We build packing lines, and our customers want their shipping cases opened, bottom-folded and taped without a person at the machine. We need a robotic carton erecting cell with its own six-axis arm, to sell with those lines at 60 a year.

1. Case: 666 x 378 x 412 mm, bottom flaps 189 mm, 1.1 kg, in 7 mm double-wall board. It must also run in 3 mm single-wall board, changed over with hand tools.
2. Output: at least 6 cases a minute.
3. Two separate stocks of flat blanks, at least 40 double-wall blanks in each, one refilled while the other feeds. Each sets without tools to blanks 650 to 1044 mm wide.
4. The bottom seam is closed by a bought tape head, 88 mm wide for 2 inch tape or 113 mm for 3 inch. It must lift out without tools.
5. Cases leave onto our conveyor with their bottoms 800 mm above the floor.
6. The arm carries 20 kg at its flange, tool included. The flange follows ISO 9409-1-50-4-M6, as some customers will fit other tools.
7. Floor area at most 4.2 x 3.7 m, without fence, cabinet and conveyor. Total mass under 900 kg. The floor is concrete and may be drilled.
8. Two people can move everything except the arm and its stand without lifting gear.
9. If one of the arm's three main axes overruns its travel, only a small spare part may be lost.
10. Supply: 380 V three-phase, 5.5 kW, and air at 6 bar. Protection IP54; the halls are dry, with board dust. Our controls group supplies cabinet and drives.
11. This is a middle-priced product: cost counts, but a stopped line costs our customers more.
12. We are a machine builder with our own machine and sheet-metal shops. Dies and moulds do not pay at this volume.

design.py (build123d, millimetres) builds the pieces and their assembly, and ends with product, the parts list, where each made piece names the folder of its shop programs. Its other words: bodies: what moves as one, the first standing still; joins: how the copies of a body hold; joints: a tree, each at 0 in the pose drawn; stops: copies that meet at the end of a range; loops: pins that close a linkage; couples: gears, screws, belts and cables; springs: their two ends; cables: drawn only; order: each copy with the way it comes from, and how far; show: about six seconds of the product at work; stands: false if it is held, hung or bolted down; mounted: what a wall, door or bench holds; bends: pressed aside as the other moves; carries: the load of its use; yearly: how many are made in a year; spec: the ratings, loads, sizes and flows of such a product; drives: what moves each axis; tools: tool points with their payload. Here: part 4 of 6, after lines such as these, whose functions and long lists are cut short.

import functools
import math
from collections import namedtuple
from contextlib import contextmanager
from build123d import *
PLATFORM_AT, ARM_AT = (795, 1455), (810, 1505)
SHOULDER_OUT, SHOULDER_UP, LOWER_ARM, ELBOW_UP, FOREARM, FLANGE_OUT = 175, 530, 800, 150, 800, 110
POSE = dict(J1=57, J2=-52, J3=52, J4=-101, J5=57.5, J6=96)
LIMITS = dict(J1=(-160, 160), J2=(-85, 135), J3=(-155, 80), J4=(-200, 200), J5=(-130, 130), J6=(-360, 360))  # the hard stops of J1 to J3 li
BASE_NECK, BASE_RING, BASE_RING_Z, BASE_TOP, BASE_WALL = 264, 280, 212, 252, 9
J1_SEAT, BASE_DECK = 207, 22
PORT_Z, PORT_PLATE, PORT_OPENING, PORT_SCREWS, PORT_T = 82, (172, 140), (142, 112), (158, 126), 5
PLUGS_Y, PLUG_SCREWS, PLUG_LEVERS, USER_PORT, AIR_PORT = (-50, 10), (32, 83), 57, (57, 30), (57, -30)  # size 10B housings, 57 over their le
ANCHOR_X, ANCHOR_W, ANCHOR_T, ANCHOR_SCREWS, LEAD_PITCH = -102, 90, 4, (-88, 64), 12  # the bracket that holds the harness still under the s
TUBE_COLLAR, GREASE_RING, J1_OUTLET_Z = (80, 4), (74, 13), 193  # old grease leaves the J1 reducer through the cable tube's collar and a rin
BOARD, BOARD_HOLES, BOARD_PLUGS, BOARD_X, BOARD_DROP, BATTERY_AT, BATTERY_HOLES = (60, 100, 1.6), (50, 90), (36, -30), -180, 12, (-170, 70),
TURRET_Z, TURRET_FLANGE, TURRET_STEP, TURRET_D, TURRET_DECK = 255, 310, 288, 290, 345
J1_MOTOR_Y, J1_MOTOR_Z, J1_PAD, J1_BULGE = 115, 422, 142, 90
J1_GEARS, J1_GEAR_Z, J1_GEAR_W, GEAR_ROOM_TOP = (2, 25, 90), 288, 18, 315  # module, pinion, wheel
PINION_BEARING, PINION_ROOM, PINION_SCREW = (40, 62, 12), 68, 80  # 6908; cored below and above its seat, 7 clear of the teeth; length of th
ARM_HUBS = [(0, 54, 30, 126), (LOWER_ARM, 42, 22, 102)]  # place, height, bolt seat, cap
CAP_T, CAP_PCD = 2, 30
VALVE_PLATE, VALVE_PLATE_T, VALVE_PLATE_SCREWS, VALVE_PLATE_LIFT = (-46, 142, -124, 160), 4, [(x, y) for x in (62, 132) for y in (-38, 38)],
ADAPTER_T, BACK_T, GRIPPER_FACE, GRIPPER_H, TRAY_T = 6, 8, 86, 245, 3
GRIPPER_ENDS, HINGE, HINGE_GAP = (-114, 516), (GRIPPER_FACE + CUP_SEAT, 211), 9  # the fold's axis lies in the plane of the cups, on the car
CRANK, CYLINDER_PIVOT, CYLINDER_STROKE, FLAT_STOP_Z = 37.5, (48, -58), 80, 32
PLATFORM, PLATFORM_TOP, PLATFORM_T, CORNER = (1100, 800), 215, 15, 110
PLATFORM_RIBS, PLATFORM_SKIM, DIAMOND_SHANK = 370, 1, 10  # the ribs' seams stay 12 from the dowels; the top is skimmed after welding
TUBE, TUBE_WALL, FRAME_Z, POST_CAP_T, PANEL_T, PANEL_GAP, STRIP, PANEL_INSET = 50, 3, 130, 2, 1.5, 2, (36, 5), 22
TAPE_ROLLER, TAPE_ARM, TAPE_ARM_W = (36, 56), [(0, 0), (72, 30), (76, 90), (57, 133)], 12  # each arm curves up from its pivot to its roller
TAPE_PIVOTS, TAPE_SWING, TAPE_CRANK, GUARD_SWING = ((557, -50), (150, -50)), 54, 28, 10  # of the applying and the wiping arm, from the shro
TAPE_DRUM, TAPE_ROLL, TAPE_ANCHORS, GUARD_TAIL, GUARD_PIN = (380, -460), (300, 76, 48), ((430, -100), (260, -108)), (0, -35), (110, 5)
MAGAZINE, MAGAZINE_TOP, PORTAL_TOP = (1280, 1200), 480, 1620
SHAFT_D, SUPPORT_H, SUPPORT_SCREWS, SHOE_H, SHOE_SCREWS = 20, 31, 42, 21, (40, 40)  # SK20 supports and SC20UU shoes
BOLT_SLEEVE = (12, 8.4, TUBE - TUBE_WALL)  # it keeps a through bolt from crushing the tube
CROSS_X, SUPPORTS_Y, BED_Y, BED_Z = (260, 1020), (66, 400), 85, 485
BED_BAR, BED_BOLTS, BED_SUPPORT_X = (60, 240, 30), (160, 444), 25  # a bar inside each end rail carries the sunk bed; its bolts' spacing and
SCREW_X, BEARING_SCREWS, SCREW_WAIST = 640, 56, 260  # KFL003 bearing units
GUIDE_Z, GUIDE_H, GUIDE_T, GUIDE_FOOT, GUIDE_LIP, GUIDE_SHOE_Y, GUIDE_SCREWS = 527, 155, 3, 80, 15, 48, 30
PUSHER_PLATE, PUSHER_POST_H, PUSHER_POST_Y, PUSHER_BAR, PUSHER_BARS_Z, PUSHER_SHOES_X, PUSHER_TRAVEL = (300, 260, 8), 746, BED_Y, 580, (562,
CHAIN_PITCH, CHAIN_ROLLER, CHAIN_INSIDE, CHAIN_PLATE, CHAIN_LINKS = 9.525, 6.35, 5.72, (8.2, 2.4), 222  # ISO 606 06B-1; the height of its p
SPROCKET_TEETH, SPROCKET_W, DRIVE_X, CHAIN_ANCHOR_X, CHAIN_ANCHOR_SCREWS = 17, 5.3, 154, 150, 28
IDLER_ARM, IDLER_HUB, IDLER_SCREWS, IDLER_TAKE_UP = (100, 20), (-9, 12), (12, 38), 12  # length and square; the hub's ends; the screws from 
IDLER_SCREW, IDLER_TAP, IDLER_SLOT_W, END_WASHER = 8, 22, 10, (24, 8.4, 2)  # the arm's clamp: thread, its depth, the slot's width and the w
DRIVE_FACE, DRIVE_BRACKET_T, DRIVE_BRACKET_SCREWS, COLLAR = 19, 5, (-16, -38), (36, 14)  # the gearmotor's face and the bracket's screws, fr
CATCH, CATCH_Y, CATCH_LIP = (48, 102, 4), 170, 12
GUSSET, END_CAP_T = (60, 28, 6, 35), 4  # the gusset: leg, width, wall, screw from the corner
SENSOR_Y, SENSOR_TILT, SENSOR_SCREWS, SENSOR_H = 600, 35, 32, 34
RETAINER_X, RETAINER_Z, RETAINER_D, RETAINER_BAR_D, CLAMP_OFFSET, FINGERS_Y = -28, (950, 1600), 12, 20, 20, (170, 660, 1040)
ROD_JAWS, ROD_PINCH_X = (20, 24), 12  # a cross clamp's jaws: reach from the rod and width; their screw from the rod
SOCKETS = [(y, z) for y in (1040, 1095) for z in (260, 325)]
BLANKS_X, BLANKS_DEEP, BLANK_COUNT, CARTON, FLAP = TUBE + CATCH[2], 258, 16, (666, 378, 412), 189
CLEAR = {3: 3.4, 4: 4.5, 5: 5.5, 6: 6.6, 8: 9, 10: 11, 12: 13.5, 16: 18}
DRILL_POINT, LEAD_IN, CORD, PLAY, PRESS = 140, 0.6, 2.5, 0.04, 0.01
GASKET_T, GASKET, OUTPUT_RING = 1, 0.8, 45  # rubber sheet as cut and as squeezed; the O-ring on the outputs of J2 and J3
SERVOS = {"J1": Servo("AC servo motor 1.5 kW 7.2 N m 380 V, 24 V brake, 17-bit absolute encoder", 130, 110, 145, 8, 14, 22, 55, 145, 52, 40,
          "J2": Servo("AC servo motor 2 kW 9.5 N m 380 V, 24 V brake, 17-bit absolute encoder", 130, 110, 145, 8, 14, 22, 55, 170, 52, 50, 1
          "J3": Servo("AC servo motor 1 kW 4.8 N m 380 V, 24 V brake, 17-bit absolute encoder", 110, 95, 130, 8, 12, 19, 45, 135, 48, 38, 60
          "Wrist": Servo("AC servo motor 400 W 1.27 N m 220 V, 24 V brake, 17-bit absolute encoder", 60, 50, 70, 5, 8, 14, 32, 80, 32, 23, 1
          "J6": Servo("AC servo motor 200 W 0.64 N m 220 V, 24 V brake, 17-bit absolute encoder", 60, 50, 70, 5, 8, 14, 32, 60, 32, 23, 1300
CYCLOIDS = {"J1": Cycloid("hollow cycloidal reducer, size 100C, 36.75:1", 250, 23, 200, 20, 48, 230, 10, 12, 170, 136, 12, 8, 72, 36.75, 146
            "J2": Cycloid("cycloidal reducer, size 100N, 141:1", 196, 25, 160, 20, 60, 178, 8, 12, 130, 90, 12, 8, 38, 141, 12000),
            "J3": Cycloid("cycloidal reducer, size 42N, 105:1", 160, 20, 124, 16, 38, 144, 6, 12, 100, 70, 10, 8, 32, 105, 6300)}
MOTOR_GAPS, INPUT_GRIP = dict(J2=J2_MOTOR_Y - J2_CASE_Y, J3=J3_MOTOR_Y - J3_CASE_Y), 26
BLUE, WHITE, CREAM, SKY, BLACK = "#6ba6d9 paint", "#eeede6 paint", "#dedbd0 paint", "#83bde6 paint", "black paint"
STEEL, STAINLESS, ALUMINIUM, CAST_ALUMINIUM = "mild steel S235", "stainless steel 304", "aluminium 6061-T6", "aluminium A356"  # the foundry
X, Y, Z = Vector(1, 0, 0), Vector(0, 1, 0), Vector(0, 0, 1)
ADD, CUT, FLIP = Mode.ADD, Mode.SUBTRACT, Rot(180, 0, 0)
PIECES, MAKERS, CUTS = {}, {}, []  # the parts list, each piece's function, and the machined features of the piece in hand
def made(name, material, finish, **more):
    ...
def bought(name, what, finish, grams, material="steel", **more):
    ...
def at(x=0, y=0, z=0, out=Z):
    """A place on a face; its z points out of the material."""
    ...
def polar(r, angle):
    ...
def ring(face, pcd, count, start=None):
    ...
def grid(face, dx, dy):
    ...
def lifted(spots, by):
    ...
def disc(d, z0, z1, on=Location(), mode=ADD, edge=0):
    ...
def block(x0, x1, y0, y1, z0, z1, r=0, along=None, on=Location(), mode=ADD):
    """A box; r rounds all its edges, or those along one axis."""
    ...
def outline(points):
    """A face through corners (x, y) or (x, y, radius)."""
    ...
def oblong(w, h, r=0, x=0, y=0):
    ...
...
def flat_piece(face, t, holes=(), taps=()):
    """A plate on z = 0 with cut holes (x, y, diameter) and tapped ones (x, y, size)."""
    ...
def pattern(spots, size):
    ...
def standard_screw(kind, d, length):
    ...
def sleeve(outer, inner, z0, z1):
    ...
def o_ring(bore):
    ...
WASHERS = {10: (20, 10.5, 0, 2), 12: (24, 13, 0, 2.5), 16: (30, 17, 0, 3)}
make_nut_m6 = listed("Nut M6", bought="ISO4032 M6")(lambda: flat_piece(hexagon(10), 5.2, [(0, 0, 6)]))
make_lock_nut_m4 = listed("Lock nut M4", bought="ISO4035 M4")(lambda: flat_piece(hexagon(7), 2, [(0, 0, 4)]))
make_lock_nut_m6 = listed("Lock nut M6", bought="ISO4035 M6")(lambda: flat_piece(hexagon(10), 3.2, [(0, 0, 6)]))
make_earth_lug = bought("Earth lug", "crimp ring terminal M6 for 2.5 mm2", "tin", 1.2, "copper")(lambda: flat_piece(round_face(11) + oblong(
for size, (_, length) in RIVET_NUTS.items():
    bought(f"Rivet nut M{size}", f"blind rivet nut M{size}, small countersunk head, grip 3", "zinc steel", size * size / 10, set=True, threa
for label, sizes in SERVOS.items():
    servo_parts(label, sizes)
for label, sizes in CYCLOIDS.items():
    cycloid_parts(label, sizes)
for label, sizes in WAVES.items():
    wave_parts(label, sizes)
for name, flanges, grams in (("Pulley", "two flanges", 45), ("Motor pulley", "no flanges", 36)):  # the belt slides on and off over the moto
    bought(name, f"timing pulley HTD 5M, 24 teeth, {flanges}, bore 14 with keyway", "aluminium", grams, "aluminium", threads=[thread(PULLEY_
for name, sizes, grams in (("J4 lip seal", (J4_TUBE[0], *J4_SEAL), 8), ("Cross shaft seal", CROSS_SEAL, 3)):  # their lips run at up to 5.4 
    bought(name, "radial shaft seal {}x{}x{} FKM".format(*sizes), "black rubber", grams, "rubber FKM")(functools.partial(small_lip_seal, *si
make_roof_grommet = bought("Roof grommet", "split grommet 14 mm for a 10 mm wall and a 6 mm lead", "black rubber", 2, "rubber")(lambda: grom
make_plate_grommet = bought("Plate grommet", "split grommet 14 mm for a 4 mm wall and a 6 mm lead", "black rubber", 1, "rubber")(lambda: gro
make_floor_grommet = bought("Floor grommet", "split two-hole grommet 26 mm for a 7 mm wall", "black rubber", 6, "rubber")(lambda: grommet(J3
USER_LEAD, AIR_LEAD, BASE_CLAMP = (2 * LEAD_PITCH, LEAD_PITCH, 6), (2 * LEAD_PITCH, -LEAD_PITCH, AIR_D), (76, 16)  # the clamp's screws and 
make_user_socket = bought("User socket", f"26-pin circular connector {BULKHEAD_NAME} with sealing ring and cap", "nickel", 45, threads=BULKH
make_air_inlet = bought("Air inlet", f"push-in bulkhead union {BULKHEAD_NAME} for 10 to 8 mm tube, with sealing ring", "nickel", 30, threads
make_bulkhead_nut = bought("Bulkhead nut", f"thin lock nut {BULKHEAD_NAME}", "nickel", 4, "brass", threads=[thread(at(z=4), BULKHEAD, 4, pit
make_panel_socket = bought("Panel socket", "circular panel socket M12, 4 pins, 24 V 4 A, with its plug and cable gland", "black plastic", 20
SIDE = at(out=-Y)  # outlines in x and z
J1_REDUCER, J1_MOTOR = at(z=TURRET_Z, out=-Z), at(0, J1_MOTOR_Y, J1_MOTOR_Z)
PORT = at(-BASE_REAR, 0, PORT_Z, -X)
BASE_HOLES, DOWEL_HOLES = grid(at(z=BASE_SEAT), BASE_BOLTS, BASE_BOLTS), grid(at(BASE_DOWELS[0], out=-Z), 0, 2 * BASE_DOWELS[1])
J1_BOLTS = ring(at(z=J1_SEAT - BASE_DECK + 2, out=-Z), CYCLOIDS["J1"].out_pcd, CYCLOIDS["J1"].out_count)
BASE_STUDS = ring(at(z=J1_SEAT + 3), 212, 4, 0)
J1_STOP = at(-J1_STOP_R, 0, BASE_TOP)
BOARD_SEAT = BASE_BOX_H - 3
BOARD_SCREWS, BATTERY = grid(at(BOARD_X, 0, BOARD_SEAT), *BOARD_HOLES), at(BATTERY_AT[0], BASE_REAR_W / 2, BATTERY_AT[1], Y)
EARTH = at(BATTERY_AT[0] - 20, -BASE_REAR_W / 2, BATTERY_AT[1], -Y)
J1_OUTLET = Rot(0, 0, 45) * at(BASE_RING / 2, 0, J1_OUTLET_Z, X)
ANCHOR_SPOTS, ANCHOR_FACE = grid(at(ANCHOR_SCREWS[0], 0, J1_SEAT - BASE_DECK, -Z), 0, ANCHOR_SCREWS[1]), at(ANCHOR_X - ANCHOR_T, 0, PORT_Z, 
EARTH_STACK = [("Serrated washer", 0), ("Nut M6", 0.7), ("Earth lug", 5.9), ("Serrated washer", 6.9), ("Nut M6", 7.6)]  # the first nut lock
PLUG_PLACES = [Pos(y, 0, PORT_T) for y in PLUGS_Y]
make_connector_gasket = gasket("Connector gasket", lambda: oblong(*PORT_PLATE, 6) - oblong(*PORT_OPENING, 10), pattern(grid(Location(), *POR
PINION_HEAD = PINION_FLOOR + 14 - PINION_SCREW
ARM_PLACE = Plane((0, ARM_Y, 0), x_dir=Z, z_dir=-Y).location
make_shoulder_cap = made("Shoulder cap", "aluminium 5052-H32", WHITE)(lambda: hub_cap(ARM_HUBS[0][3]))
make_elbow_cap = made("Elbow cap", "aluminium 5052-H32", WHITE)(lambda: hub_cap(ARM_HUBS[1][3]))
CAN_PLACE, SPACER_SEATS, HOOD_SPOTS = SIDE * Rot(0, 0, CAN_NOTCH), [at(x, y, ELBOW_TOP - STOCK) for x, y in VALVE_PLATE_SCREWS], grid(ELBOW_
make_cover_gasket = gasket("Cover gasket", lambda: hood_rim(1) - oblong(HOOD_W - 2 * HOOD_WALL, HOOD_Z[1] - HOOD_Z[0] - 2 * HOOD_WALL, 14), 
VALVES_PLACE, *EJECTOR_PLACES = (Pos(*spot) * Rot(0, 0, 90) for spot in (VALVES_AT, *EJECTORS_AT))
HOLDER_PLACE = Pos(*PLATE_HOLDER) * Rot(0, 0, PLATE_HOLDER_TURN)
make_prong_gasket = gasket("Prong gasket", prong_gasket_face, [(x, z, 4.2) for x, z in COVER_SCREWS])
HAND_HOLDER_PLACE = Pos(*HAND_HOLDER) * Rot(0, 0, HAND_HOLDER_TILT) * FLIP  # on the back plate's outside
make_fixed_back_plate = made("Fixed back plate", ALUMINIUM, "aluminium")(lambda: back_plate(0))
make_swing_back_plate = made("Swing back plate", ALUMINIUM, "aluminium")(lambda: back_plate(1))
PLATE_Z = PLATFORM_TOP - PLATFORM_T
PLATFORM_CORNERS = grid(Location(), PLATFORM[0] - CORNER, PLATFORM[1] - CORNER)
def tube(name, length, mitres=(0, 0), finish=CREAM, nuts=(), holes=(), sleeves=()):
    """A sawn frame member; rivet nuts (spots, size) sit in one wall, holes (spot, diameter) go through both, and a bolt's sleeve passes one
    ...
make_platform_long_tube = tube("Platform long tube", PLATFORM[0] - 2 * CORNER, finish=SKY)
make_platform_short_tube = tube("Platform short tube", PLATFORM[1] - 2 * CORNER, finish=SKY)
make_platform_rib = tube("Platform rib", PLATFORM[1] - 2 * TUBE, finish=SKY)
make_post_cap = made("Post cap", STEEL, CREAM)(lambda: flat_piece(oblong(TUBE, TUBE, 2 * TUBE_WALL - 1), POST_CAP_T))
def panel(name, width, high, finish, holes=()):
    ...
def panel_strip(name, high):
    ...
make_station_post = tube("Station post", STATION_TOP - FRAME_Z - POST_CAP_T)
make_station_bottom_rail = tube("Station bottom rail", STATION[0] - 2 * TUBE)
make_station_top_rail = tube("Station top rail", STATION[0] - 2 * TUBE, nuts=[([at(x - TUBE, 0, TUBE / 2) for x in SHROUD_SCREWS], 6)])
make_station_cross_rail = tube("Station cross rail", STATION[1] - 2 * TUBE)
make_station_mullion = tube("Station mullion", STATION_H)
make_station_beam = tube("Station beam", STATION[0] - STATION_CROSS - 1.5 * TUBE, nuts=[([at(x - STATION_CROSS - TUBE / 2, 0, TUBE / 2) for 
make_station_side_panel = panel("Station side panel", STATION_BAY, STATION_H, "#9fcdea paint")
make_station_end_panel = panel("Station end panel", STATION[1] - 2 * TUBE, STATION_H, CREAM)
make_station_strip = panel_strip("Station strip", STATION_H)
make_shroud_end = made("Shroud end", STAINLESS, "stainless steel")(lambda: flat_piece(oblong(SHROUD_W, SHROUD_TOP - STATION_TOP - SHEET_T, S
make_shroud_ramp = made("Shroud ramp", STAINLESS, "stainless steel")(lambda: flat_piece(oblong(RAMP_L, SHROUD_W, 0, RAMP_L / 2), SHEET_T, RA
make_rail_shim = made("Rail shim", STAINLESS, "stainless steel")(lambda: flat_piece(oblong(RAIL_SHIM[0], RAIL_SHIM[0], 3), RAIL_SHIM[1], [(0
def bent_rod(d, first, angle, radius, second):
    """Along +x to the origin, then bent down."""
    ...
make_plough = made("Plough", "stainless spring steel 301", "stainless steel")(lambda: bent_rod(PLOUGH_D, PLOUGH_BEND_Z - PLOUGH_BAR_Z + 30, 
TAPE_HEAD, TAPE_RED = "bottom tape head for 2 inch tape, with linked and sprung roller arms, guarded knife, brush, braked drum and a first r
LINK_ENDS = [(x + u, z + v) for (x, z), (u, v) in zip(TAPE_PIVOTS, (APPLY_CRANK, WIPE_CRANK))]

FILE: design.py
@bought("Tape brush", TAPE_HEAD, "black rubber", 30, "rubber")
def make_tape_brush():
    with BuildPart() as brush:
        prism(outline([(-9, -8, 2), (9, -8, 2), (9, 10), (-4, 30, 2), (-16, 24, 2), (-9, 8)]), -TAPE_ROLLER[1] / 2, TAPE_ROLLER[1] / 2)
        disc(8, -30, 30, mode=CUT)
    return brush.part


TAPE_SPRINGS = {"Arm spring": (LINK_ENDS[0], TAPE_ANCHORS[0]), "Guard spring": (tuple(map(sum, zip(TAPE_PIVOTS[1], GUARD_TAIL))), TAPE_ANCHORS[1])}
for name, ends in TAPE_SPRINGS.items():
    bought(name, TAPE_HEAD, "zinc steel", 16, "spring steel")(functools.partial(sleeve, 12, 9.6, 0, math.dist(*ends) - 8))  # hooked on both pins, and 80 long when free
make_tape_roller = bought("Tape roller", TAPE_HEAD, "black rubber", 70, "rubber")(lambda: sleeve(TAPE_ROLLER[0], 8, -TAPE_ROLLER[1] / 2, TAPE_ROLLER[1] / 2))
make_tape_roll = bought("Tape roll", TAPE_HEAD, "#b08850 plastic", 1900, "plastic")(lambda: sleeve(*TAPE_ROLL[:2], -TAPE_ROLL[2] / 2, TAPE_ROLL[2] / 2))

# ---------------------------------------------------------------- magazine
MAG_L, MAG_W = MAGAZINE
MAG_H, MAG_MID, MAG_RAIL_Z, CROSS_TOP = MAGAZINE_TOP - FRAME_Z - 2 * TUBE, MAG_W / 2, MAGAZINE_TOP - TUBE / 2, MAGAZINE_TOP - TUBE
STACK_Z, BED_TOP, CROSS_INSET = GUIDE_Z + GUIDE_T, BED_Z - SUPPORT_H, 10
PAD_T, SENSOR_FOOT_X, INDICATOR_PIN = 8, 39, 15
SHAFT_Z = CROSS_TOP + PAD_T + SUPPORT_H
FRONT_BED_HOLES, REAR_BED_HOLES = (grid(at(MAG_MID - TUBE, s * TUBE / 2, BED_BOLTS[1] - MAG_RAIL_Z, Y * s), BED_BOLTS[0], 0) for s in (1, -1))
SENSOR_NUTS = grid(at(SENSOR_Y - TUBE, TUBE / 2 - SENSOR_FOOT_X, TUBE / 2), SENSOR_SCREWS, 0)
BEARING_SEATS = [at(SCREW_X, y, MAG_RAIL_Z, out) for y, out in ((TUBE, Y), (MAG_W - TUBE, -Y))]
make_magazine_post = tube("Magazine post", MAGAZINE_TOP - FRAME_Z - POST_CAP_T)
make_portal_post = tube("Portal post", PORTAL_TOP - FRAME_Z, (0, 45))
make_portal_beam = tube("Portal beam", MAG_W, (45, 45))
make_magazine_side_rail = tube("Magazine side rail", MAG_L - 2 * TUBE)
make_magazine_screw_rail = tube("Magazine screw rail", MAG_L - 2 * TUBE, nuts=[([at(SCREW_X - TUBE + s * BEARING_SCREWS / 2, TUBE / 2, 0, Y) for s in (-1, 1)], 6)],
                                holes=[(at(SCREW_X - TUBE, TUBE / 2, 0, Y), 14), (at(SCREW_X - TUBE, TUBE / 2, INDICATOR_PIN, Y), 5.2)])
make_magazine_end_rail = tube("Magazine end rail", MAG_W - 2 * TUBE)
make_magazine_rear_rail = tube("Magazine rear rail", MAG_W - 2 * TUBE, sleeves=REAR_BED_HOLES)
make_magazine_front_rail = tube("Magazine front rail", MAG_W - 2 * TUBE, nuts=[(SENSOR_NUTS, 4)], sleeves=FRONT_BED_HOLES)
make_magazine_cross_tube = tube("Magazine cross tube", MAG_W - 2 * CROSS_INSET)
make_support_pad = made("Support pad", STEEL, CREAM)(lambda: flat_piece(oblong(64, 24, 3), PAD_T, taps=pattern(grid(Location(), SUPPORT_SCREWS, 0), 6)))
SOCKET_SPOTS = [Pos(MAG_MID - y, z - FRAME_Z - TUBE - MAG_H / 2) for y, z in SOCKETS]
make_magazine_side_panel = panel("Magazine side panel", MAG_L - 2 * TUBE, MAG_H, SKY)
make_magazine_rear_panel = panel("Magazine rear panel", MAG_W - 2 * TUBE, MAG_H, SKY)
make_magazine_front_panel = panel("Magazine front panel", MAG_W - 2 * TUBE, MAG_H, SKY, pattern(SOCKET_SPOTS, 12.5))
make_magazine_strip = panel_strip("Magazine strip", MAG_H)


SUPPORT_PINCH = at(10, 0, SUPPORT_H + 14, X)


@bought("Shaft support", "shaft support clamp SK20", "#c9b25a paint", 70, "aluminium", threads=[thread(SUPPORT_PINCH, 5, 25, start=10.75)])
def make_shaft_support():
    """The shaft runs along y."""
    with BuildPart() as support:
        block(-SUPPORT_SCREWS / 2 - 9, SUPPORT_SCREWS / 2 + 9, -10, 10, 0, 10)
        block(-15, 15, -10, 10, 5, SUPPORT_H + 20, 2, Axis.Y)
        disc(SHAFT_D, -10, 10, at(z=SUPPORT_H, out=Y), CUT)
        block(-0.75, 0.75, -10, 10, SUPPORT_H, SUPPORT_H + 21, mode=CUT)
        disc(CLEAR[6], 0, 10, grid(Location(), SUPPORT_SCREWS, 0), CUT)
        add(SUPPORT_PINCH * revolved([(0, 6), (9, 6), (9, 0), (CLEAR[5], 0), (CLEAR[5], -10), (5, -10), (5, -26), (0, -26)]), mode=CUT)
    return support.part


def round_bar(name, d, length, material, finish, tap=0):
    def build():
        with BuildPart() as bar:
            disc(d, 0, length)
            CUTS.append(dict(kind="saw", axis="Z", length=length, section=dict(type="round", d=d)))
            if tap:
                tapped([at(z=length), at(out=-Z)], tap, 14)
        return bar.part
    return made(name, material, finish)(build)


GUIDE_SHAFT_L, BED_RAIL_L, RETAINER_LUG_T = SUPPORTS_Y[1] - SUPPORTS_Y[0] + 20, MAG_L - 2 * (TUBE + BED_SUPPORT_X) + 20, 6
make_guide_shaft = round_bar("Guide shaft", SHAFT_D, GUIDE_SHAFT_L, "hardened shaft steel", "chrome")
make_bed_rail = round_bar("Bed rail", SHAFT_D, BED_RAIL_L, "hardened shaft steel", "chrome")
make_retainer_rod = round_bar("Retainer rod", RETAINER_D, RETAINER_Z[1] - RETAINER_Z[0] - 2 * RETAINER_LUG_T, STAINLESS, "stainless steel", 6)
make_retainer_bar = round_bar("Retainer bar", RETAINER_BAR_D, MAG_W - 4, ALUMINIUM, "aluminium")
make_bottom_catch = made("Bottom catch", STEEL, CREAM)(lambda: flat_piece(oblong(*CATCH[:2], 6), CATCH[2]))
make_retainer_lug = made("Retainer lug", STEEL, CREAM)(lambda: flat_piece(outline([(0, -18), (0, 18), (RETAINER_X - 14, 18, 10), (RETAINER_X - 14, -18, 10)]), RETAINER_LUG_T, [(RETAINER_X, 0, CLEAR[6])]))
make_holdback_finger = made("Holdback finger", STAINLESS, "stainless steel")(lambda: bent_rod(RETAINER_D, 95, 90, 24, 66))


ROD_PINCH = at(ROD_PINCH_X, -ROD_JAWS[1] / 2, 0, -Y)


@bought("Cross clamp", "cross clamp 20/12 with clamping lever", "aluminium", 120, "aluminium", threads=[thread(ROD_PINCH, 6, ROD_JAWS[1], start=ROD_JAWS[1] / 2 + 0.75)])
def make_cross_clamp():
    """The rod's bore along z, the bar's along y. The lever shuts the bar's slit, and a screw or a ratchet lever the rod's."""
    reach, wide = ROD_JAWS
    with BuildPart() as clamp:
        block(-CLAMP_OFFSET - 24, reach, -16, 16, -18, 18, 4, Axis.Y)
        block(-RETAINER_D / 2, reach, wide / 2, 16, -18, 18, on=[Location(), FLIP], mode=CUT)
        disc(RETAINER_D, -18, 18, mode=CUT)
        disc(RETAINER_BAR_D, -16, 16, at(-CLAMP_OFFSET, out=Y), CUT)
        block(0, reach, -0.75, 0.75, -18, 18, mode=CUT)
        disc(CLEAR[6], -wide / 2, 0, ROD_PINCH, CUT)
        disc(6, -wide, 0, ROD_PINCH, CUT)
        block(-CLAMP_OFFSET - 24, -CLAMP_OFFSET, -16, 16, -0.75, 0.75, mode=CUT)
    return clamp.part


@bought("Clamp lever", "cross clamp 20/12 with clamping lever", "black plastic", 25, "plastic")
def make_clamp_lever():
    with BuildPart() as lever:
        disc(13, 18, 34, Pos(-CLAMP_OFFSET - 17, 0), edge=2)
        block(-5, 5, 0, 48, 27, 33, 2.5, on=Pos(-CLAMP_OFFSET - 17, 0) * Rot(0, 0, 25))
    return lever.part


@bought("Ratchet lever", "ratchet clamping lever 45 mm with stud M6x25", "black plastic", 30, threads=[thread(Location(), 6, 25, True)])
def make_ratchet_lever():
    """It clamps the retainer bar's height without tools; its handle lifts to be set back between the post and the bar."""
    with BuildPart() as lever:
        disc(6, -25, 0)
        disc(14, 0, 24)
        block(-5, 5, 0, 45, 16, 23, 2.5)
    return lever.part


GUIDE_HOLES = [at(x + s * GUIDE_SCREWS / 2, GUIDE_SHOE_Y, GUIDE_T) for x in (*CROSS_X, SCREW_X) for s in (-1, 1)]


@made("Side guide", STAINLESS, "stainless steel")
def make_side_guide():
    """Its inner face on y = 0, its foot on z = 0. The blanks stand on the two guides' feet, and slide over their flush screws."""
    t = GUIDE_T
    with BuildPart() as guide:
        prism(bent([(-t - GUIDE_LIP, GUIDE_H - t), (-t, GUIDE_H - t), (-t, 0), (GUIDE_FOOT, 0)], t), 0, MAG_L, at(out=X))
        fillet(guide.edges().filter_by(Axis.Z).group_by(Axis.Y)[0], 6)
        countersunk(GUIDE_HOLES, 4, t)
    return guide.part


@made("Guide shoe", "acetal (POM)", "black plastic")
def make_guide_shoe():
    high = GUIDE_Z - SHAFT_Z + 25
    with BuildPart() as shoe:
        block(-25, 25, -25, 25, -high, 0)
        CUTS.append(dict(kind="saw", axis="Z", start=-high, length=high, section=dict(type="rect", w=50, h=50)))
        drilled(at(0, 25, SHAFT_Z - GUIDE_Z, Y), SHAFT_D + 0.1, 50, reamed=True)
        tapped(grid(Location(), GUIDE_SCREWS, 0), 4, 16)
    return shoe.part


WIDTH_SCREW, WIDTH_D, WIDTH_LEAD, WIDTH_END = "lead screw Tr24x5, left and right hand, with two bronze nuts", 24, 5, MAG_MID - TUBE - 1  # the nuts, 19 inside, pass the journals
STUB_D, STUB_L, STUB_IN, STUB_PINS = 12, 150, 40, (10, 130)  # the handwheel's shaft


@made("Handwheel shaft", "steel C45", "blackened steel")
def make_handwheel_shaft():
    with BuildPart() as shaft:
        disc(STUB_D, 0, STUB_L)
        CUTS.append(dict(kind="saw", axis="Z", length=STUB_L, section=dict(type="round", d=STUB_D)))
        drilled([at(STUB_D / 2, 0, z, X) for z in STUB_PINS], 4, STUB_D)
    return shaft.part


@bought("Width screw", WIDTH_SCREW, "blackened steel", 3100)
def make_width_screw():
    with BuildPart() as screw:
        turned([(0, -WIDTH_END), (17 + PRESS, -WIDTH_END), (17 + PRESS, 20 - WIDTH_END), (WIDTH_D, 20 - WIDTH_END), (WIDTH_D, -SCREW_WAIST / 2), (17, -SCREW_WAIST / 2),
                (17, SCREW_WAIST / 2), (WIDTH_D, SCREW_WAIST / 2), (WIDTH_D, WIDTH_END - 38), (17 + PRESS, WIDTH_END - 38), (17 + PRESS, WIDTH_END),
                (STUB_D + PLAY, WIDTH_END), (STUB_D + PLAY, WIDTH_END - STUB_IN), (0, WIDTH_END - STUB_IN)])
        disc(4, -10, 10, at(z=WIDTH_END - STUB_IN + STUB_PINS[0], out=X), CUT)
    return screw.part


WIDTH_NUT_SCREWS = grid(Location(), GUIDE_SCREWS, 0)


@bought("Width nut", WIDTH_SCREW, "brass", 700, "bronze", threads=threads(WIDTH_NUT_SCREWS, 4, 16))
def make_width_nut():
    drop = GUIDE_Z - MAG_RAIL_Z
    with BuildPart() as nut:
        block(-22, 22, -20, 20, -drop - 20, 0, 3, Axis.Y)
        disc(WIDTH_D + 0.1, -20, 20, at(z=-drop, out=Y), CUT)
        disc(4, -16, 0, WIDTH_NUT_SCREWS, CUT)
    return nut.part


KFL = (71, 46)  # the length and width of a KFL003


@bought("Flange bearing housing", "flange bearing unit KFL003, bore 17", "zinc", 70, "zinc")
def make_flange_bearing_housing():
    with BuildPart() as housing:
        prism(outline([(-KFL[0] / 2, -5, 4), (0, -KFL[1] / 2 - 3, 21), (KFL[0] / 2, -5, 4), (KFL[0] / 2, 5, 4), (0, KFL[1] / 2 + 3, 21), (-KFL[0] / 2, 5, 4)]), 0, 7)
        disc(41, 0, 16)
        disc(CLEAR[6], 0, 7, grid(Location(), BEARING_SCREWS, 0), CUT)
        disc(27.2, 0, 16, mode=CUT)
    return housing.part


make_flange_bearing_insert = bought("Flange bearing insert", "flange bearing unit KFL003, bore 17", "steel", 50)(lambda: sleeve(27, 17, 1, 21))


@bought("Handwheel", "disc handwheel 140 mm with revolving handle and steel hub, bore 12", "black plastic", 380, "plastic")
def make_handwheel():
    with BuildPart() as wheel:
        turned([(STUB_D + PLAY, 0), (28, 0), (28, 22), (116, 28), (122, 24), (134, 24), (140, 30), (140, 40), (134, 46), (122, 46), (114, 36), (34, 32), (28, 38), (0, 38), (0, 30), (STUB_D + PLAY, 30)], 1)
        add(Pos(-62, 0) * revolved([(0, 44), (12, 44), (14, 56), (22, 90), (20, 102), (12, 107), (0, 107)]))
        disc(4, -15, 15, at(z=STUB_PINS[1] - STUB_L + 30, out=X), CUT)
    return wheel.part


INDICATOR = "mechanical position indicator, 5 mm a turn, hollow shaft 12 with clamp collar"


@bought("Indicator case", INDICATOR, "#c0281e plastic", 35, "plastic")
def make_indicator_case():
    """Its x points up; its peg stands in the rail."""
    with BuildPart() as case:
        prism(outline([(-16.5, -16.5, 16), (30, -16.5, 4), (30, 16.5, 4), (-16.5, 16.5, 16)]), 0, 22)
        block(17, 26, -11, 11, 21, 22, 1.5, Axis.Z, mode=CUT)  # the counter's window
        disc(5, -5, 0, Pos(INDICATOR_PIN, 0))
        disc(15.2, 0, 22, mode=CUT)
    return case.part


@bought("Indicator shaft", INDICATOR, "blackened steel", 18)
def make_indicator_shaft():
    with BuildPart() as shaft:
        turned([(STUB_D, 0.5), (15, 0.5), (15, 22.2), (21, 22.2), (21, 28), (STUB_D, 28)])
    return shaft.part


CHAIN = f"roller chain 06B-1, {CHAIN_LINKS} links, with a pinned carrier block"
CHAIN_R, CHAIN_SPAN = CHAIN_PITCH / 2 / math.sin(math.pi / SPROCKET_TEETH), (CHAIN_LINKS - SPROCKET_TEETH) / 2 * CHAIN_PITCH
CHAIN_Z, BED_EDGE = BED_TOP + IDLER_ARM[1] / 2, TUBE + BED_BAR[0]  # the sprockets' axes; the front bar's free face
DRIVE_AT, IDLER_AT = (Plane((x, MAG_MID, CHAIN_Z), x_dir=X, z_dir=-Y).location for x in (DRIVE_X, DRIVE_X + CHAIN_SPAN))
BED_SUPPORTS = [Pos(BED_SUPPORT_X, s * BED_Y) * Rot(0, 0, 90) for s in (-1, 1)]
BED_BOLT_SPOTS = grid(at(0, 0, BED_BOLTS[1] - BED_TOP, -X), BED_BOLTS[0], 0)
BRACKET_SPOTS = [at(BED_BAR[0], y, -BED_BAR[2] / 2, X) for y in DRIVE_BRACKET_SCREWS]
IDLER_SPOTS = [at(BED_BAR[0] - x, -IDLER_HUB[1] - IDLER_ARM[1] / 2) for x in IDLER_SCREWS]


def bed_bar(spots, size=6, depth=17):
    """Its top on z = 0, its back on x = 0, against the end rail."""
    deep, length, high = BED_BAR
    with BuildPart() as bar:
        block(0, deep, -length / 2, length / 2, -high, 0)
        CUTS.append(dict(kind="saw", axis="Y", start=-length / 2, length=length, centre=(deep / 2, 0, -high / 2), section=dict(type="rect", w=high, h=deep)))
        tapped(BED_BOLT_SPOTS, 8, 22)
        tapped([spot for support in BED_SUPPORTS for spot in grid(support, SUPPORT_SCREWS, 0)], 6, 17)
        tapped(spots, size, depth)
    return bar.part


make_bolt_sleeve = bought("Bolt sleeve", "spacer sleeve {} x {} x {}".format(*BOLT_SLEEVE), "zinc steel", 21)(lambda: sleeve(*BOLT_SLEEVE[:2], 0, BOLT_SLEEVE[2]))
make_front_bed_bar = made("Front bed bar", ALUMINIUM, "aluminium")(lambda: bed_bar(BRACKET_SPOTS))
make_rear_bed_bar = made("Rear bed bar", ALUMINIUM, "aluminium")(lambda: bed_bar(IDLER_SPOTS, IDLER_SCREW, IDLER_TAP))
make_stop_collar = bought("Stop collar", "clamp collar 20 mm with urethane face", "blackened steel", 70)(lambda: sleeve(COLLAR[0], SHAFT_D, 0, COLLAR[1]))


def roller_at(k):
    """The middle of the chain's roller k, from the top of the driving sprocket."""
    turn, k = divmod(k, CHAIN_LINKS // 2)
    wrap = max(k - CHAIN_SPAN / CHAIN_PITCH, 0) * 360 / SPROCKET_TEETH
    x, y = polar(CHAIN_R, 90 - wrap)
    x += min(k * CHAIN_PITCH, CHAIN_SPAN)
    return (CHAIN_SPAN - x, -y) if turn else (x, y)


@bought("Chain", CHAIN, "blackened steel", 870)
def make_chain():
    (high, t), half = CHAIN_PLATE, CHAIN_INSIDE / 2
    band = Pos(CHAIN_SPAN / 2, 0) * (slot_face(CHAIN_SPAN + 2 * CHAIN_R + high, 2 * CHAIN_R + high) - slot_face(CHAIN_SPAN + 2 * CHAIN_R - high, 2 * CHAIN_R - high))
    with BuildPart() as chain:
        prism(band, half, half + t)
        prism(band, -half - t, -half)
        disc(CHAIN_ROLLER, -half, half, [Pos(*roller_at(k)) for k in range(CHAIN_LINKS)])
    return chain.part


CHAIN_ANCHOR_SPOTS = grid(Location(), 0, CHAIN_ANCHOR_SCREWS)


@bought("Chain anchor", CHAIN, "zinc steel", 190, threads=threads(CHAIN_ANCHOR_SPOTS, 6, 14))
def make_chain_anchor():
    """It straddles the upper strand, and two of the chain's pins pass through its cheeks"""
    drop, half = BED_Z + SHOE_H - CHAIN_Z - CHAIN_R, CHAIN_INSIDE / 2 + CHAIN_PLATE[1] + 0.05
    with BuildPart() as anchor:
        block(-2 * CHAIN_PITCH, 2 * CHAIN_PITCH, -21, 21, -drop - 6, 0, 3, Axis.Z)
        block(-30, 30, -half, half, -drop - 7, CHAIN_PLATE[0] / 2 + 0.05 - drop, mode=CUT)
        disc(6, -14, 0, CHAIN_ANCHOR_SPOTS, CUT)
    return anchor.part


def sprocket(bore, hub_from, hub_to):
    """A gap lies on +y. The chain's plates pass just over the hub."""
    r = CHAIN_ROLLER / 2 + 0.05
    gap = outline([(CHAIN_R - r / math.sin(math.radians(30)), 0, r), *((CHAIN_R + 6, s * (6 + 2 * r) * math.tan(math.radians(30))) for s in (-1, 1))])
    prism(round_face(2 * CHAIN_R + 3.5) - [Rot(0, 0, 90 + 360 * k / SPROCKET_TEETH) * gap for k in range(SPROCKET_TEETH)], -SPROCKET_W / 2, SPROCKET_W / 2)
    disc(2 * CHAIN_R - CHAIN_PLATE[0] - 0.1, hub_from, hub_to)
    disc(bore, hub_from, hub_to, mode=CUT)


DRIVE_SHAFT, DRIVE_HUB, DRIVE_KEY_Z = 14, (-6, 22), 13
SPROCKET_SET = at(CHAIN_R - CHAIN_PLATE[0] / 2, 0, DRIVE_KEY_Z, X)
SET_DEPTH = SPROCKET_SET.position.X - key_size(DRIVE_SHAFT)[1]


@bought("Drive sprocket", f"sprocket 06B-1, {SPROCKET_TEETH} teeth, finished bore {DRIVE_SHAFT} with keyway", "blackened steel", 290, threads=[thread(SPROCKET_SET, 6, SET_DEPTH - 0.3, start=0.3)])
def make_drive_sprocket():
    with BuildPart() as wheel:
        sprocket(DRIVE_SHAFT + PLAY, *DRIVE_HUB)
        keyway(DRIVE_SHAFT, *DRIVE_HUB)
        disc(6, -SET_DEPTH, 1, SPROCKET_SET, CUT)
    return wheel.part


IDLER = f"idler sprocket 06B-1, {SPROCKET_TEETH} teeth, with ball bearing, bore 10"
make_idler_hub = bought("Idler hub", IDLER, "steel", 40)(lambda: sleeve(20, 10.1, -IDLER_HUB[1], -IDLER_HUB[0]))


@bought("Idler sprocket", IDLER, "blackened steel", 130)
def make_idler_sprocket():
    with BuildPart() as wheel:
        sprocket(20.1, -6, 6)
    return wheel.part


IDLER_END = 12  # from the idler's axis to the end of its arm
IDLER_SLOT = MAG_L - BED_EDGE + sum(IDLER_SCREWS) / 2 - DRIVE_X - CHAIN_SPAN

@made("Idler arm", STEEL, "zinc steel")
def make_idler_arm():
    """Square bar along x from the idler's axis. It is drawn back in its slot to tension the chain, and clamped"""
    length, side = IDLER_ARM
    with BuildPart() as arm:
        block(-IDLER_END, length - IDLER_END, -side / 2, side / 2, -side / 2, side / 2)
        CUTS.append(dict(kind="saw", start=-IDLER_END, length=length, section=dict(type="rect", w=side, h=side)))
        slotted(at(IDLER_SLOT - IDLER_TAKE_UP / 2 + 2, 0, side / 2), IDLER_SCREWS[1] - IDLER_SCREWS[0] + IDLER_SLOT_W + IDLER_TAKE_UP, IDLER_SLOT_W, side)
        tapped(at(0, -side / 2, 0, -Y), 10, side, through=True)
    return arm.part


GEARMOTOR, GEARMOTOR_SCREWS, WORM_OFFSET = "worm geared DC motor 24 V 30 W, 8 rpm, 12 N m, self-locking, with hall encoder", grid(Location(), 36, 36), 24
GEARMOTOR_DEEP, GEARMOTOR_DROP = 37, 165
GEARMOTOR_AT = DRIVE_AT * Pos(0, 0, -DRIVE_FACE)


@bought("Gearmotor", GEARMOTOR, BLACK, 1500, threads=threads(GEARMOTOR_SCREWS, 5, 12))
def make_gearmotor():
    """Its face on z = 0; the motor hangs under the worm box, inside the frame"""
    with BuildPart() as motor:
        block(-28, WORM_OFFSET + 18, -52, 28, -GEARMOTOR_DEEP, 0, 8, Axis.Z)
        disc(56, 50, GEARMOTOR_DROP, at(WORM_OFFSET, 0, -GEARMOTOR_DEEP / 2, -Y), edge=3)
        disc(5, -12, 0, GEARMOTOR_SCREWS, CUT)
        disc(DRIVE_SHAFT + 0.1, -30, 0, mode=CUT)
    return motor.part


@bought("Gearmotor shaft", GEARMOTOR, "steel", 80)
def make_gearmotor_shaft():
    width, top = key_size(DRIVE_SHAFT)
    with BuildPart() as shaft:
        disc(DRIVE_SHAFT, -29.9, DRIVE_FACE + DRIVE_HUB[1])
        block(0, top, 0.02 - width / 2, width / 2 - 0.02, DRIVE_FACE, DRIVE_FACE + DRIVE_HUB[1] - 2)  # its key
    return shaft.part


@made("Gearmotor bracket", STEEL, "zinc steel")
def make_gearmotor_bracket():
    """Its foot lies on the front bar's free face, across the chain's pull"""
    t, face, low = DRIVE_BRACKET_T, MAG_MID + DRIVE_FACE, BED_TOP - BED_BAR[2]
    with BuildPart() as bracket:
        prism(bent([(DRIVE_X + 28, face), (BED_EDGE, face), (BED_EDGE, MAG_MID + DRIVE_BRACKET_SCREWS[1] - 12)], t), low, CHAIN_Z + 28)
        disc(CLEAR[6], 0, t, [Pos(TUBE, MAG_MID, BED_TOP) * spot for spot in BRACKET_SPOTS], CUT)
        disc(CLEAR[5], 0, t, [GEARMOTOR_AT * spot for spot in GEARMOTOR_SCREWS], CUT)
        disc(DRIVE_SHAFT + 6, 0, t, GEARMOTOR_AT, CUT)
    return bracket.part


@bought("Pusher shoe", "linear ball bushing block SC20UU", "aluminium", 240, "aluminium", threads=threads(grid(Location(), *SHOE_SCREWS), 6, 14))
def make_pusher_shoe():
    with BuildPart() as shoe:
        block(-25, 25, -27, 27, -41, 0, 3, Axis.X)
        disc(SHAFT_D + 0.04, -25, 25, at(z=-SHOE_H, out=X), CUT)
        disc(6, -14, 0, grid(Location(), *SHOE_SCREWS), CUT)
    return shoe.part


SHOE_PLACES = [Pos(x, s * BED_Y) for x in PUSHER_SHOES_X for s in (-1, 1)]
CHAIN_ANCHOR_PLACE, POST_PLACES = Pos(CHAIN_ANCHOR_X, 0), [Pos(40, s * PUSHER_POST_Y) for s in (-1, 1)]
GUSSET_PLACES, GUSSET_SCREWS = [post * Pos(40, 0, PUSHER_PLATE[2]) for post in POST_PLACES], (at(GUSSET[3]), at(z=GUSSET[3], out=X))


POST_SCREWS = [spot * FLIP for post in POST_PLACES for spot in grid(post, 40, 0)]
PLATE_SCREWS = [spot for shoe in SHOE_PLACES for spot in grid(shoe, *SHOE_SCREWS)] + [CHAIN_ANCHOR_PLACE * spot for spot in CHAIN_ANCHOR_SPOTS]


@made("Pusher plate", ALUMINIUM, "aluminium")
def make_pusher_plate():
    """The posts' screws lie flush underneath, and pass over the stop collars."""
    length, width, t = PUSHER_PLATE
    with BuildPart() as plate:
        prism(oblong(length, width, 8, length / 2), 0, t)
        disc(CLEAR[6], 0, t, PLATE_SCREWS, CUT)
        tapped([place * GUSSET_SCREWS[0] for place in GUSSET_PLACES], 6, t, through=True)
        countersunk(POST_SCREWS, 8, t)
    return plate.part


def slotted_section(cells):
    """Slot-8 profile, 40 wide and 40 x cells long."""
    slot = outline([(21, -4.1), (21, 4.1), (15.7, 4.1), (15.7, 10), (13.5, 10), (8, 4.5), (8, -4.5), (13.5, -10), (15.7, -10), (15.7, -4.1)])
    centres = [40 * k - 20 * (cells - 1) for k in range(cells)]
    slots = [Pos(x, 0) * Rot(0, 0, a) * slot for x in centres for a in (90, 270)] + [Pos(centres[-1], 0) * slot, Pos(centres[0], 0) * Rot(0, 0, 180) * slot]
    return oblong(40 * cells, 40, 3) - slots - [round_face(6.75, x) for x in centres] - ([oblong(18, 22, 3)] if cells > 1 else [])


def profile(cells, length):
    prism(slotted_section(cells), 0, length)
    CUTS.append(dict(kind="saw", axis="Z", length=length, face=slotted_section(cells)))


@made("Pusher post", "aluminium 6063-T6", "aluminium")
def make_pusher_post():
    with BuildPart() as post:
        profile(2, PUSHER_POST_H)
        tapped(grid(at(out=-Z), 40, 0), 8, 20)
    return post.part


@made("Pusher bar", "aluminium 6063-T6", "aluminium")
def make_pusher_bar():
    spots = [at(-20, 0, PUSHER_BAR / 2 + s * PUSHER_POST_Y, -X) for s in (-1, 1)]
    with BuildPart() as bar:
        profile(1, PUSHER_BAR)
        bored(spots, 11, 14)
        drilled(lifted(spots, -14), CLEAR[6], 26)
    return bar.part


@bought("Slot nut", "T-slot nut M6 for slot 8", "zinc steel", 10, threads=[thread(Location(), 6, 5)])
def make_slot_nut():
    with BuildPart() as nut:
        prism(outline([(-9, 0), (-9, -2), (-6, -5), (6, -5), (9, -2), (9, 0)]), -10, 10, at(out=X))
        disc(6, -5, 0, mode=CUT)
    return nut.part


@bought("Post gusset", "die-cast corner bracket 60x60x28 for slot 8", "zinc", 60, "aluminium")
def make_post_gusset():
    leg, width, wall, _ = GUSSET
    with BuildPart() as gusset:
        prism(outline([(0, 0), (leg, 0), (leg, wall), (wall, leg), (0, leg)]), -width / 2, width / 2, SIDE)
        block(wall, leg, 3 - width / 2, width / 2 - 3, wall, leg, mode=CUT)
        disc(CLEAR[6], 0, wall, list(GUSSET_SCREWS), CUT)
    return gusset.part


def end_cap(cells):
    with BuildPart() as cap:
        block(-20 * cells, 20 * cells, -20, 20, 0, END_CAP_T, 3, Axis.Z)
        disc(6.83, -8, 0, grid(Location(), 40 * (cells - 1), 0))
    return cap.part


for name, cells in (("Bar end cap", 1), ("Post end cap", 2)):
    bought(name, f"end cap for slot-8 profile 40x{40 * cells}", "black plastic", 6 * cells, "plastic")(functools.partial(end_cap, cells))

SENSOR_BEND, SENSOR_T = (SENSOR_FOOT_X - 11, MAGAZINE_TOP), 3
SENSOR_PLACE = Pos(SENSOR_BEND[0], SENSOR_Y, SENSOR_BEND[1]) * Rot(0, SENSOR_TILT, 0) * Pos(-17, 0, SENSOR_T)
SENSOR_RANGE = math.ceil((BLANKS_X + 0.5 - (SENSOR_PLACE * Pos(0, 0, SENSOR_H)).position.X) / math.sin(math.radians(SENSOR_TILT)))  # it trips within 1 of the catches


@made("Sensor bracket", STEEL, "zinc steel")
def make_sensor_bracket():
    """It aims the sensor up at the front blank, 20 above its lower edge, and keeps it under the path of the blank's flaps."""
    (x, z), (dx, dz) = SENSOR_BEND, polar(28, 180 - SENSOR_TILT)
    with BuildPart() as bracket:
        prism(bent([(x + dx, z + dz), (x, z), (SENSOR_FOOT_X + 8, z)], SENSOR_T), -SENSOR_Y - 22, -SENSOR_Y + 22, SIDE)
        disc(CLEAR[4], 0, SENSOR_T, grid(at(SENSOR_FOOT_X, SENSOR_Y, z), 0, SENSOR_SCREWS), CUT)
        tapped(grid(SENSOR_PLACE, 0, SENSOR_SCREWS), 4, SENSOR_T, through=True)
    return bracket.part


@bought("Blank sensor", f"photoelectric sensor with background suppression, set to {SENSOR_RANGE} mm, 24 V NPN, with foot", "#3a6fc0 plastic", 30, "plastic")
def make_blank_sensor():
    """It looks along z."""
    with BuildPart() as sensor:
        block(-9, 9, -22, 22, 0, 3, 2, Axis.Z)
        block(-9, 9, -10, 10, 3, SENSOR_H, 2)
        disc(6, SENSOR_H - 1, SENSOR_H, grid(Location(), 0, 8), CUT)  # its lenses
        disc(CLEAR[4], 0, 3, grid(Location(), 0, SENSOR_SCREWS), CUT)
    return sensor.part


@bought("Carton blanks", "stack of flat corrugated carton blanks", "#b58f68 paint", 18000, "card", prop=True)
def make_carton_blanks():
    deep, wide, high, count, crease = BLANKS_DEEP, CARTON[0] + CARTON[1], CARTON[2] + 2 * FLAP, BLANK_COUNT, (CARTON[0] - CARTON[1]) / 2
    pitch = deep / count
    with BuildPart() as stack:
        block(0, deep, -wide / 2, wide / 2, 0, high)
        block(0, deep, crease - 4, crease + 4, 0, FLAP, on=[Location(), Pos(0, 0, high - FLAP)], mode=CUT)  # the flaps' slots
        block(-2.5, 2.5, wide / 2 - 7, wide / 2, 0, high, on=[Pos(pitch * k, y) for k in range(1, count) for y in (0, 7 - wide)], mode=CUT)  # between the folds
        block(1, pitch - 1, 10 - wide / 2, wide / 2 - 10, 0, high, on=[Pos(pitch * k, 0) for k in range(count)], mode=CUT)  # each blank is a flattened sleeve
    return stack.part


# ---------------------------------------------------------------- where each copy goes, in the order of assembly
PLACES, BODIES, JOINS, STEPS = {}, {"ground": []}, [], [[]]
JOINTS, COUPLES, DRIVES, STOPS, LOOPS, SPRINGS, MOTORS = [], [], [], [], [], [], {}


def point(frame, *p):
    return [round(v, 3) for v in (frame * Pos(*p)).position]


def way(frame, direction=Z):
    return [round(v, 6) for v in (frame * Pos(direction)).position - frame.position]


def place(piece, where, body="ground"):
    PLACES.setdefault(piece, []).append(where)
    BODIES.setdefault(body, []).append(copy := f"{piece}-{len(PLACES[piece])}")
    return copy


def step(copies, direction, travel):
    STEPS[-1].append({"put": copies, "from": direction, "travel": travel} if STEPS[-1] else {"put": copies})
    return copies


def put(piece, where, body="ground", come=Z, travel=80):
    """One copy, which comes along its own direction come."""
    return step([place(piece, where, body)], way(where, come), travel)[0]


def put_all(piece, places, body="ground", come=Z, travel=40):
    return step([place(piece, where, body) for where in places], way(places[0], come), travel)


def put_unit(parts, where, come=Z, travel=80):
    """The parts (piece, body) of a bought unit."""
    return step([place(piece, where, body) for piece, body in parts], way(where, come), travel)


def screws(frame, spots, d, length, body="ground", over=0, kind="ISO4762", clear=2):
    return put_all(standard_screw(kind, d, length), [frame * spot for spot in lifted(spots, over)], body, travel=length + clear)


def rivet_nuts(frame, spots, d, tube):
    join("stake", tube, *put_all(f"Rivet nut M{d}", [frame * spot for spot in spots], travel=20))


def join(how, copy, *others):
    JOINS.extend([copy, other, how] for other in others)


@contextmanager
def aside(name, direction, travel, lift=0):
    """A group that is built on the bench and then put in; with lift it is lowered first."""
    STEPS.append([])
    yield
    steps = STEPS.pop()
    STEPS[-1].append({"group": name, "steps": steps})
    first = not any("put" in earlier for earlier in STEPS[-1])
    way_in = {"path": [[round(v * travel, 3) for v in direction], [0, 0, lift]]} if lift else {"from": direction, "travel": travel}
    STEPS[-1].append({"put": ["@" + name], **({} if first else way_in)})


def joint(name, on, moves, frame, axis=Z, kind="hinge", **more):
    JOINTS.append({"name": name, "type": kind, "on": on, "moves": moves, "at": point(frame, 0, 0, 0), "axis": way(frame, axis), **more})


def couple(follows, drive, between, **more):
    COUPLES.append({"follows": follows, "drive": drive, "between": between, **more})


def servo(label, where, body, rotor, travel=80):
    MOTORS[rotor.split()[0]] = (SERVOS[label], where, body)
    return put_unit([(f"{label} motor {part}", rotor if part == "rotor" else body) for part in ("stator", "rotor", "brake", "encoder")], where, -Z, travel)


def servo_screws(label, where, body, length):
    m = SERVOS[label]
    screws(where * FLIP, ring(Location(), m.pcd, 4), m.screw, length, body, m.flange)


def seal(face, bore, body):
    put(o_ring(bore), face * Pos(0, 0, -0.4 * CORD), body, travel=10)


def axis(name, on, moves, frame, direction, motor, rated, peak, speed, **more):
    joint(name, on, moves, frame, direction, range=[limit - POSE[name] for limit in LIMITS[name]])
    DRIVES.append({"joint": name, "by": motor[:2], "rated": rated, "peak": peak, "speed": speed, "brake": True, **more})


def bearing(number, where, inner, outer, travel=60):
    return put_unit([(f"Bearing {number} inner", inner), (f"Bearing {number} outer", outer)], where, Z, travel)


def fit_stop(where, casting, body, buffer="Stop buffer"):
    join("glue", casting, pin := put("Stop pin", where, body, travel=40))  # a slip fit in retaining compound
    join("press", pin, put(buffer, where, body, travel=35))


def member(piece, frame, start, along, side=None, come=Z, travel=60):
    """A tube from start; its own y points to side."""
    where = frame * Plane(start, x_dir=along, z_dir=along.cross(side) if side else Z).location
    return step([place(piece, where)], way(frame, come), travel)[0]


F0 = Pos(*ARM_AT, PLATFORM_TOP) * Rot(0, 0, -90)
F1 = F0 * Rot(0, 0, POSE["J1"])
F2 = F1 * Pos(SHOULDER_OUT, 0, SHOULDER_UP) * Rot(0, POSE["J2"], 0)
F3 = F2 * Pos(0, 0, LOWER_ARM) * Rot(0, POSE["J3"], 0)
F4 = F3 * Pos(0, 0, ELBOW_UP) * Rot(POSE["J4"], 0, 0)
F5 = F4 * Pos(FOREARM, 0, 0) * Rot(0, POSE["J5"], 0)
F6 = F5 * Pos(FLANGE_OUT, 0, 0) * Rot(POSE["J6"], 0, 0)
UP, ARM_FRAME, ON_PLATE = [0, 0, 1], F2 * ARM_PLACE, F3 * Pos(0, 0, SPACER_SEATS[0].position.Z + VALVE_PLATE_LIFT + VALVE_PLATE_T)
ON_CYLINDER = F6 * Pos(*CYLINDER_PIVOT) * Rot(0, 0, math.degrees(math.atan2(HINGE[1] - CRANK - CYLINDER_PIVOT[1], HINGE[0] - CRANK - CYLINDER_PIVOT[0])))
ON_VALVES, HOLDERS = ON_PLATE * VALVES_PLACE, dict(elbow=ON_PLATE * HOLDER_PLACE, gripper=F6 * at(ADAPTER_T, out=X) * HAND_HOLDER_PLACE)


def fit_platform():
    frame, (length, width), z = Pos(*PLATFORM_AT), PLATFORM, PLATE_Z - TUBE / 2
    with aside("platform", UP, 100):
        plate = put("Platform plate", frame * Pos(0, 0, PLATE_Z))
        corners = [frame * corner for corner in PLATFORM_CORNERS]
        join("weld", plate, *put_all("Platform corner", lifted(corners, PLATE_Z - TUBE), come=-Z))
        for s in (-1, 1):
            join("weld", plate, member("Platform long tube", frame, (CORNER - length / 2, s * (width - TUBE) / 2, z), X, come=-Z),
                 member("Platform short tube", frame, (s * (length - TUBE) / 2, CORNER - width / 2, z), Y, come=-Z),
                 member("Platform rib", frame, (ARM_AT[0] - PLATFORM_AT[0] + s * PLATFORM_RIBS / 2, TUBE - width / 2, z), Y, come=-Z))
        for k, corner in enumerate(corners):
            with aside(f"platform foot {k + 1}", [0, 0, -1], 50):
                put("Platform foot", corner)
                put("Lock nut M36", corner * Pos(0, 0, PLATE_Z - TUBE - 14), travel=70)
        join("press", plate, *(put(pin, F0 * spot * FLIP * Pos(0, 0, -PLATFORM_T), travel=40) for pin, spot in zip(("Dowel 12", "Diamond pin"), DOWEL_HOLES)))
        join("press", plate, *put_all("Anchor plug", lifted(corners, PLATFORM_TOP), travel=10))


def fit_swivel():
    """The turret lies upside down on the bench and takes its reducer and the base."""
    c = CYCLOIDS["J1"]
    turret = put("Turret", F1, "turret")
    join("press", turret, put("Lip seal", F1 * Pos(0, 0, GEAR_ROOM_TOP + 12), "turret", -Z, 90))
    seal(F1 * J1_REDUCER, c.spigot, "turret")
    with aside("J1 reducer", [0, 0, -1], 90):
        case, output, gear = put_unit([("J1 reducer case", "turret"), ("J1 reducer output", "ground"), ("J1 reducer input", "J1 centre gear")], F1 * J1_REDUCER)
        inner, outer = bearing(6816, F1 * Pos(0, 0, GEAR_ROOM_TOP), "J1 centre gear", "turret")
    PLACES["J1 reducer output"][0] = F0 * J1_REDUCER
    PLACES["J1 reducer input"][0] = F1 * J1_REDUCER * Rot(0, 0, 180 / J1_GEARS[2])
    join("glue", outer, turret)  # a slip fit in retaining compound, so that no press force passes the balls
    join("press", inner, gear)
    screws(F1, ring(J1_REDUCER, c.pcd, c.count), c.screw, 35, "turret", c.thick)
    with aside("base", [0, 0, -1], 150):
        base = put("Base", F0)
        join("press", base, put("J1 cable tube", F0 * Pos(0, 0, J1_SEAT)))
        seal(F0 * Pos(0, 0, J1_SEAT), TUBE_COLLAR[0], "ground")
        put_all("Grease plug", [F0 * spot for spot in BASE_STUDS], travel=60)
        put("Grease plug", F0 * J1_OUTLET * Pos(0, 0, (BASE_NECK - BASE_RING) / 2), travel=25)
        with aside("harness anchor", [0, 0, -1], 190):
            put("Harness bracket", F0)
            put("Harness clamp", F0 * ANCHOR_FACE, travel=20)
            screws(F0, grid(ANCHOR_FACE, BASE_CLAMP[0], 0), 5, 20, over=BASE_CLAMP[1])
        screws(F0, ANCHOR_SPOTS, 6, 14, over=ANCHOR_T)
        screws(F0, [EARTH], 6, 25)
        for piece, z in EARTH_STACK:
            put(piece, F0 * EARTH * Pos(0, 0, -BASE_WALL) * FLIP * Pos(0, 0, z), travel=20)
        with aside("battery board", [0, 0, -1], 160):
            put("Battery board", board := F0 * at(BOARD_X, 0, BOARD_SEAT - BASE_WALL - BOARD_DROP, -Z))
            put_all("Board post", lifted(grid(board, *BOARD_HOLES), -BOARD_DROP), come=-Z)
            screws(board, grid(Location(), *BOARD_HOLES), 3, 6, over=BOARD[2])
        screws(F0, BOARD_SCREWS, 3, 14, kind="ISO7380", clear=BASE_TOP - BOARD_SEAT)
        fit_stop(F0 * J1_STOP, base, "ground", "Swivel buffer")
    screws(F0, J1_BOLTS, c.out_screw, 40)
    put("Battery pack", F0 * BATTERY * Pos(0, 0, -BASE_WALL) * FLIP, come=-Y, travel=100)
    screws(F0, grid(BATTERY, BATTERY_HOLES, 0), 4, 16, kind="ISO7380")
    put("Connector gasket", F0 * PORT, travel=10)
    with aside("connector plate", way(F0 * PORT), 80):
        put("Connector plate", port := F0 * PORT * Pos(0, 0, GASKET))
        for piece, spot in (("User socket", USER_PORT), ("Air inlet", AIR_PORT)):
            put(piece, port * Pos(*spot, PORT_T), travel=20)
            put("Bulkhead nut", port * Pos(*spot) * FLIP, travel=15)
    screws(port, grid(Location(), *PORT_SCREWS), 5, 14, over=PORT_T)
    for spot in PLUG_PLACES:
        put_unit([("Base socket", "ground"), ("Base plug", "ground")], port * spot)
        screws(port, grid(spot, *PLUG_SCREWS), 4, 10, over=4)
    seal(F1 * J1_MOTOR, SERVOS["J1"].pilot, "turret")
    where = F1 * J1_MOTOR * FLIP * Rot(0, 0, -90)
    with aside("J1 motor", UP, 160):
        motor = servo("J1", where, "turret", "J1 rotor")
        with aside("J1 pinion", [0, 0, -1], 40):
            pinion = put("J1 pinion", seat := F1 * Pos(0, J1_MOTOR_Y, J1_GEAR_Z) * Rot(0, 0, 90), "J1 rotor")
            join("press", pinion, step([place(f"Bearing 6908 {race}", seat * Pos(0, 0, GEAR_ROOM_TOP - J1_GEAR_Z), body) for race, body in (("inner", "J1 rotor"), ("outer", "turret"))], UP, 90)[0])
        screws(seat, [at(z=PINION_HEAD, out=-Z)], 8, PINION_SCREW, "J1 rotor", clear=16)
    servo_screws("J1", where, "turret", 25)
    join("press", turret, put("Deck gland", F1 * Pos(0, 0, TURRET_DECK), "turret", travel=12))
    axis("J1", "ground", "turret", F1, Z, motor, 750, 2200, 135)
    joint("J1 centre gear", "turret", "J1 centre gear", F1)
    joint("J1 rotor", "turret", "J1 rotor", seat)
    couple("J1 centre gear", "J1", [gear, output], ratio=-c.ratio, unit=True)
    couple("J1 rotor", "J1 centre gear", [pinion, gear], ratio=-J1_GEARS[2] / J1_GEARS[1])


def fit_cycloid(label, frame, face, motor_face, body, arm_turn):
    """Reducer and motor of the shoulder or the elbow; the output turns with the lower arm."""
    c, rotor, where = CYCLOIDS[label], f"{label} rotor", frame * motor_face * FLIP * Rot(0, 0, dict(J2=-90, J3=90)[label])
    seal(frame * face, c.spigot, body)
    case, output, gear = put_unit([(f"{label} reducer case", body), (f"{label} reducer output", "lower arm"), (f"{label} reducer input", rotor)], frame * face, travel=100)
    PLACES[f"{label} reducer output"][0] = frame * face * Rot(0, 0, arm_turn)
    PLACES[f"{label} reducer input"][0] = frame * face * Rot(0, 0, dict(J2=-90, J3=90)[label])
    screws(frame, ring(face, c.pcd, c.count), c.screw, dict(J2=35, J3=30)[label], body, c.thick)
    seal(frame * motor_face, SERVOS[label].pilot, body)
    motor = servo(label, where, body, rotor)
    servo_screws(label, where, body, 25)
    screws(frame * face, [Pos(0, 0, SERVOS[label].reach - MOTOR_GAPS[label] + INPUT_GRIP)], 8, 40, rotor, clear=70)
    joint(rotor, body, rotor, frame * face, -Z)
    couple(rotor, label, [gear, output], ratio=c.ratio * (1 if label == "J2" else -1), unit=True)  # in its case the input turns the same way as the output, which at J3 is the lower arm
    return motor

def fit_hub(index, c, length, cap):
    x, high, seat, _ = ARM_HUBS[index]
    spots = ring(ARM_FRAME * at(x, 0, seat), c.out_pcd, c.out_count)
    put_all(f"Washer M{c.out_screw}", spots, "lower arm")
    screws(Location(), spots, c.out_screw, length, "lower arm", WASHERS[c.out_screw][3])
    put("Grease plug", ARM_FRAME * Pos(x, 0, high - CAP_T), "lower arm", travel=15)
    put(cap, ARM_FRAME * Pos(x, 0, high - CAP_T), "lower arm")
    screws(ARM_FRAME, ring(at(x, 0, high), CAP_PCD, 3), 4, 10, "lower arm", kind="ISO7380")
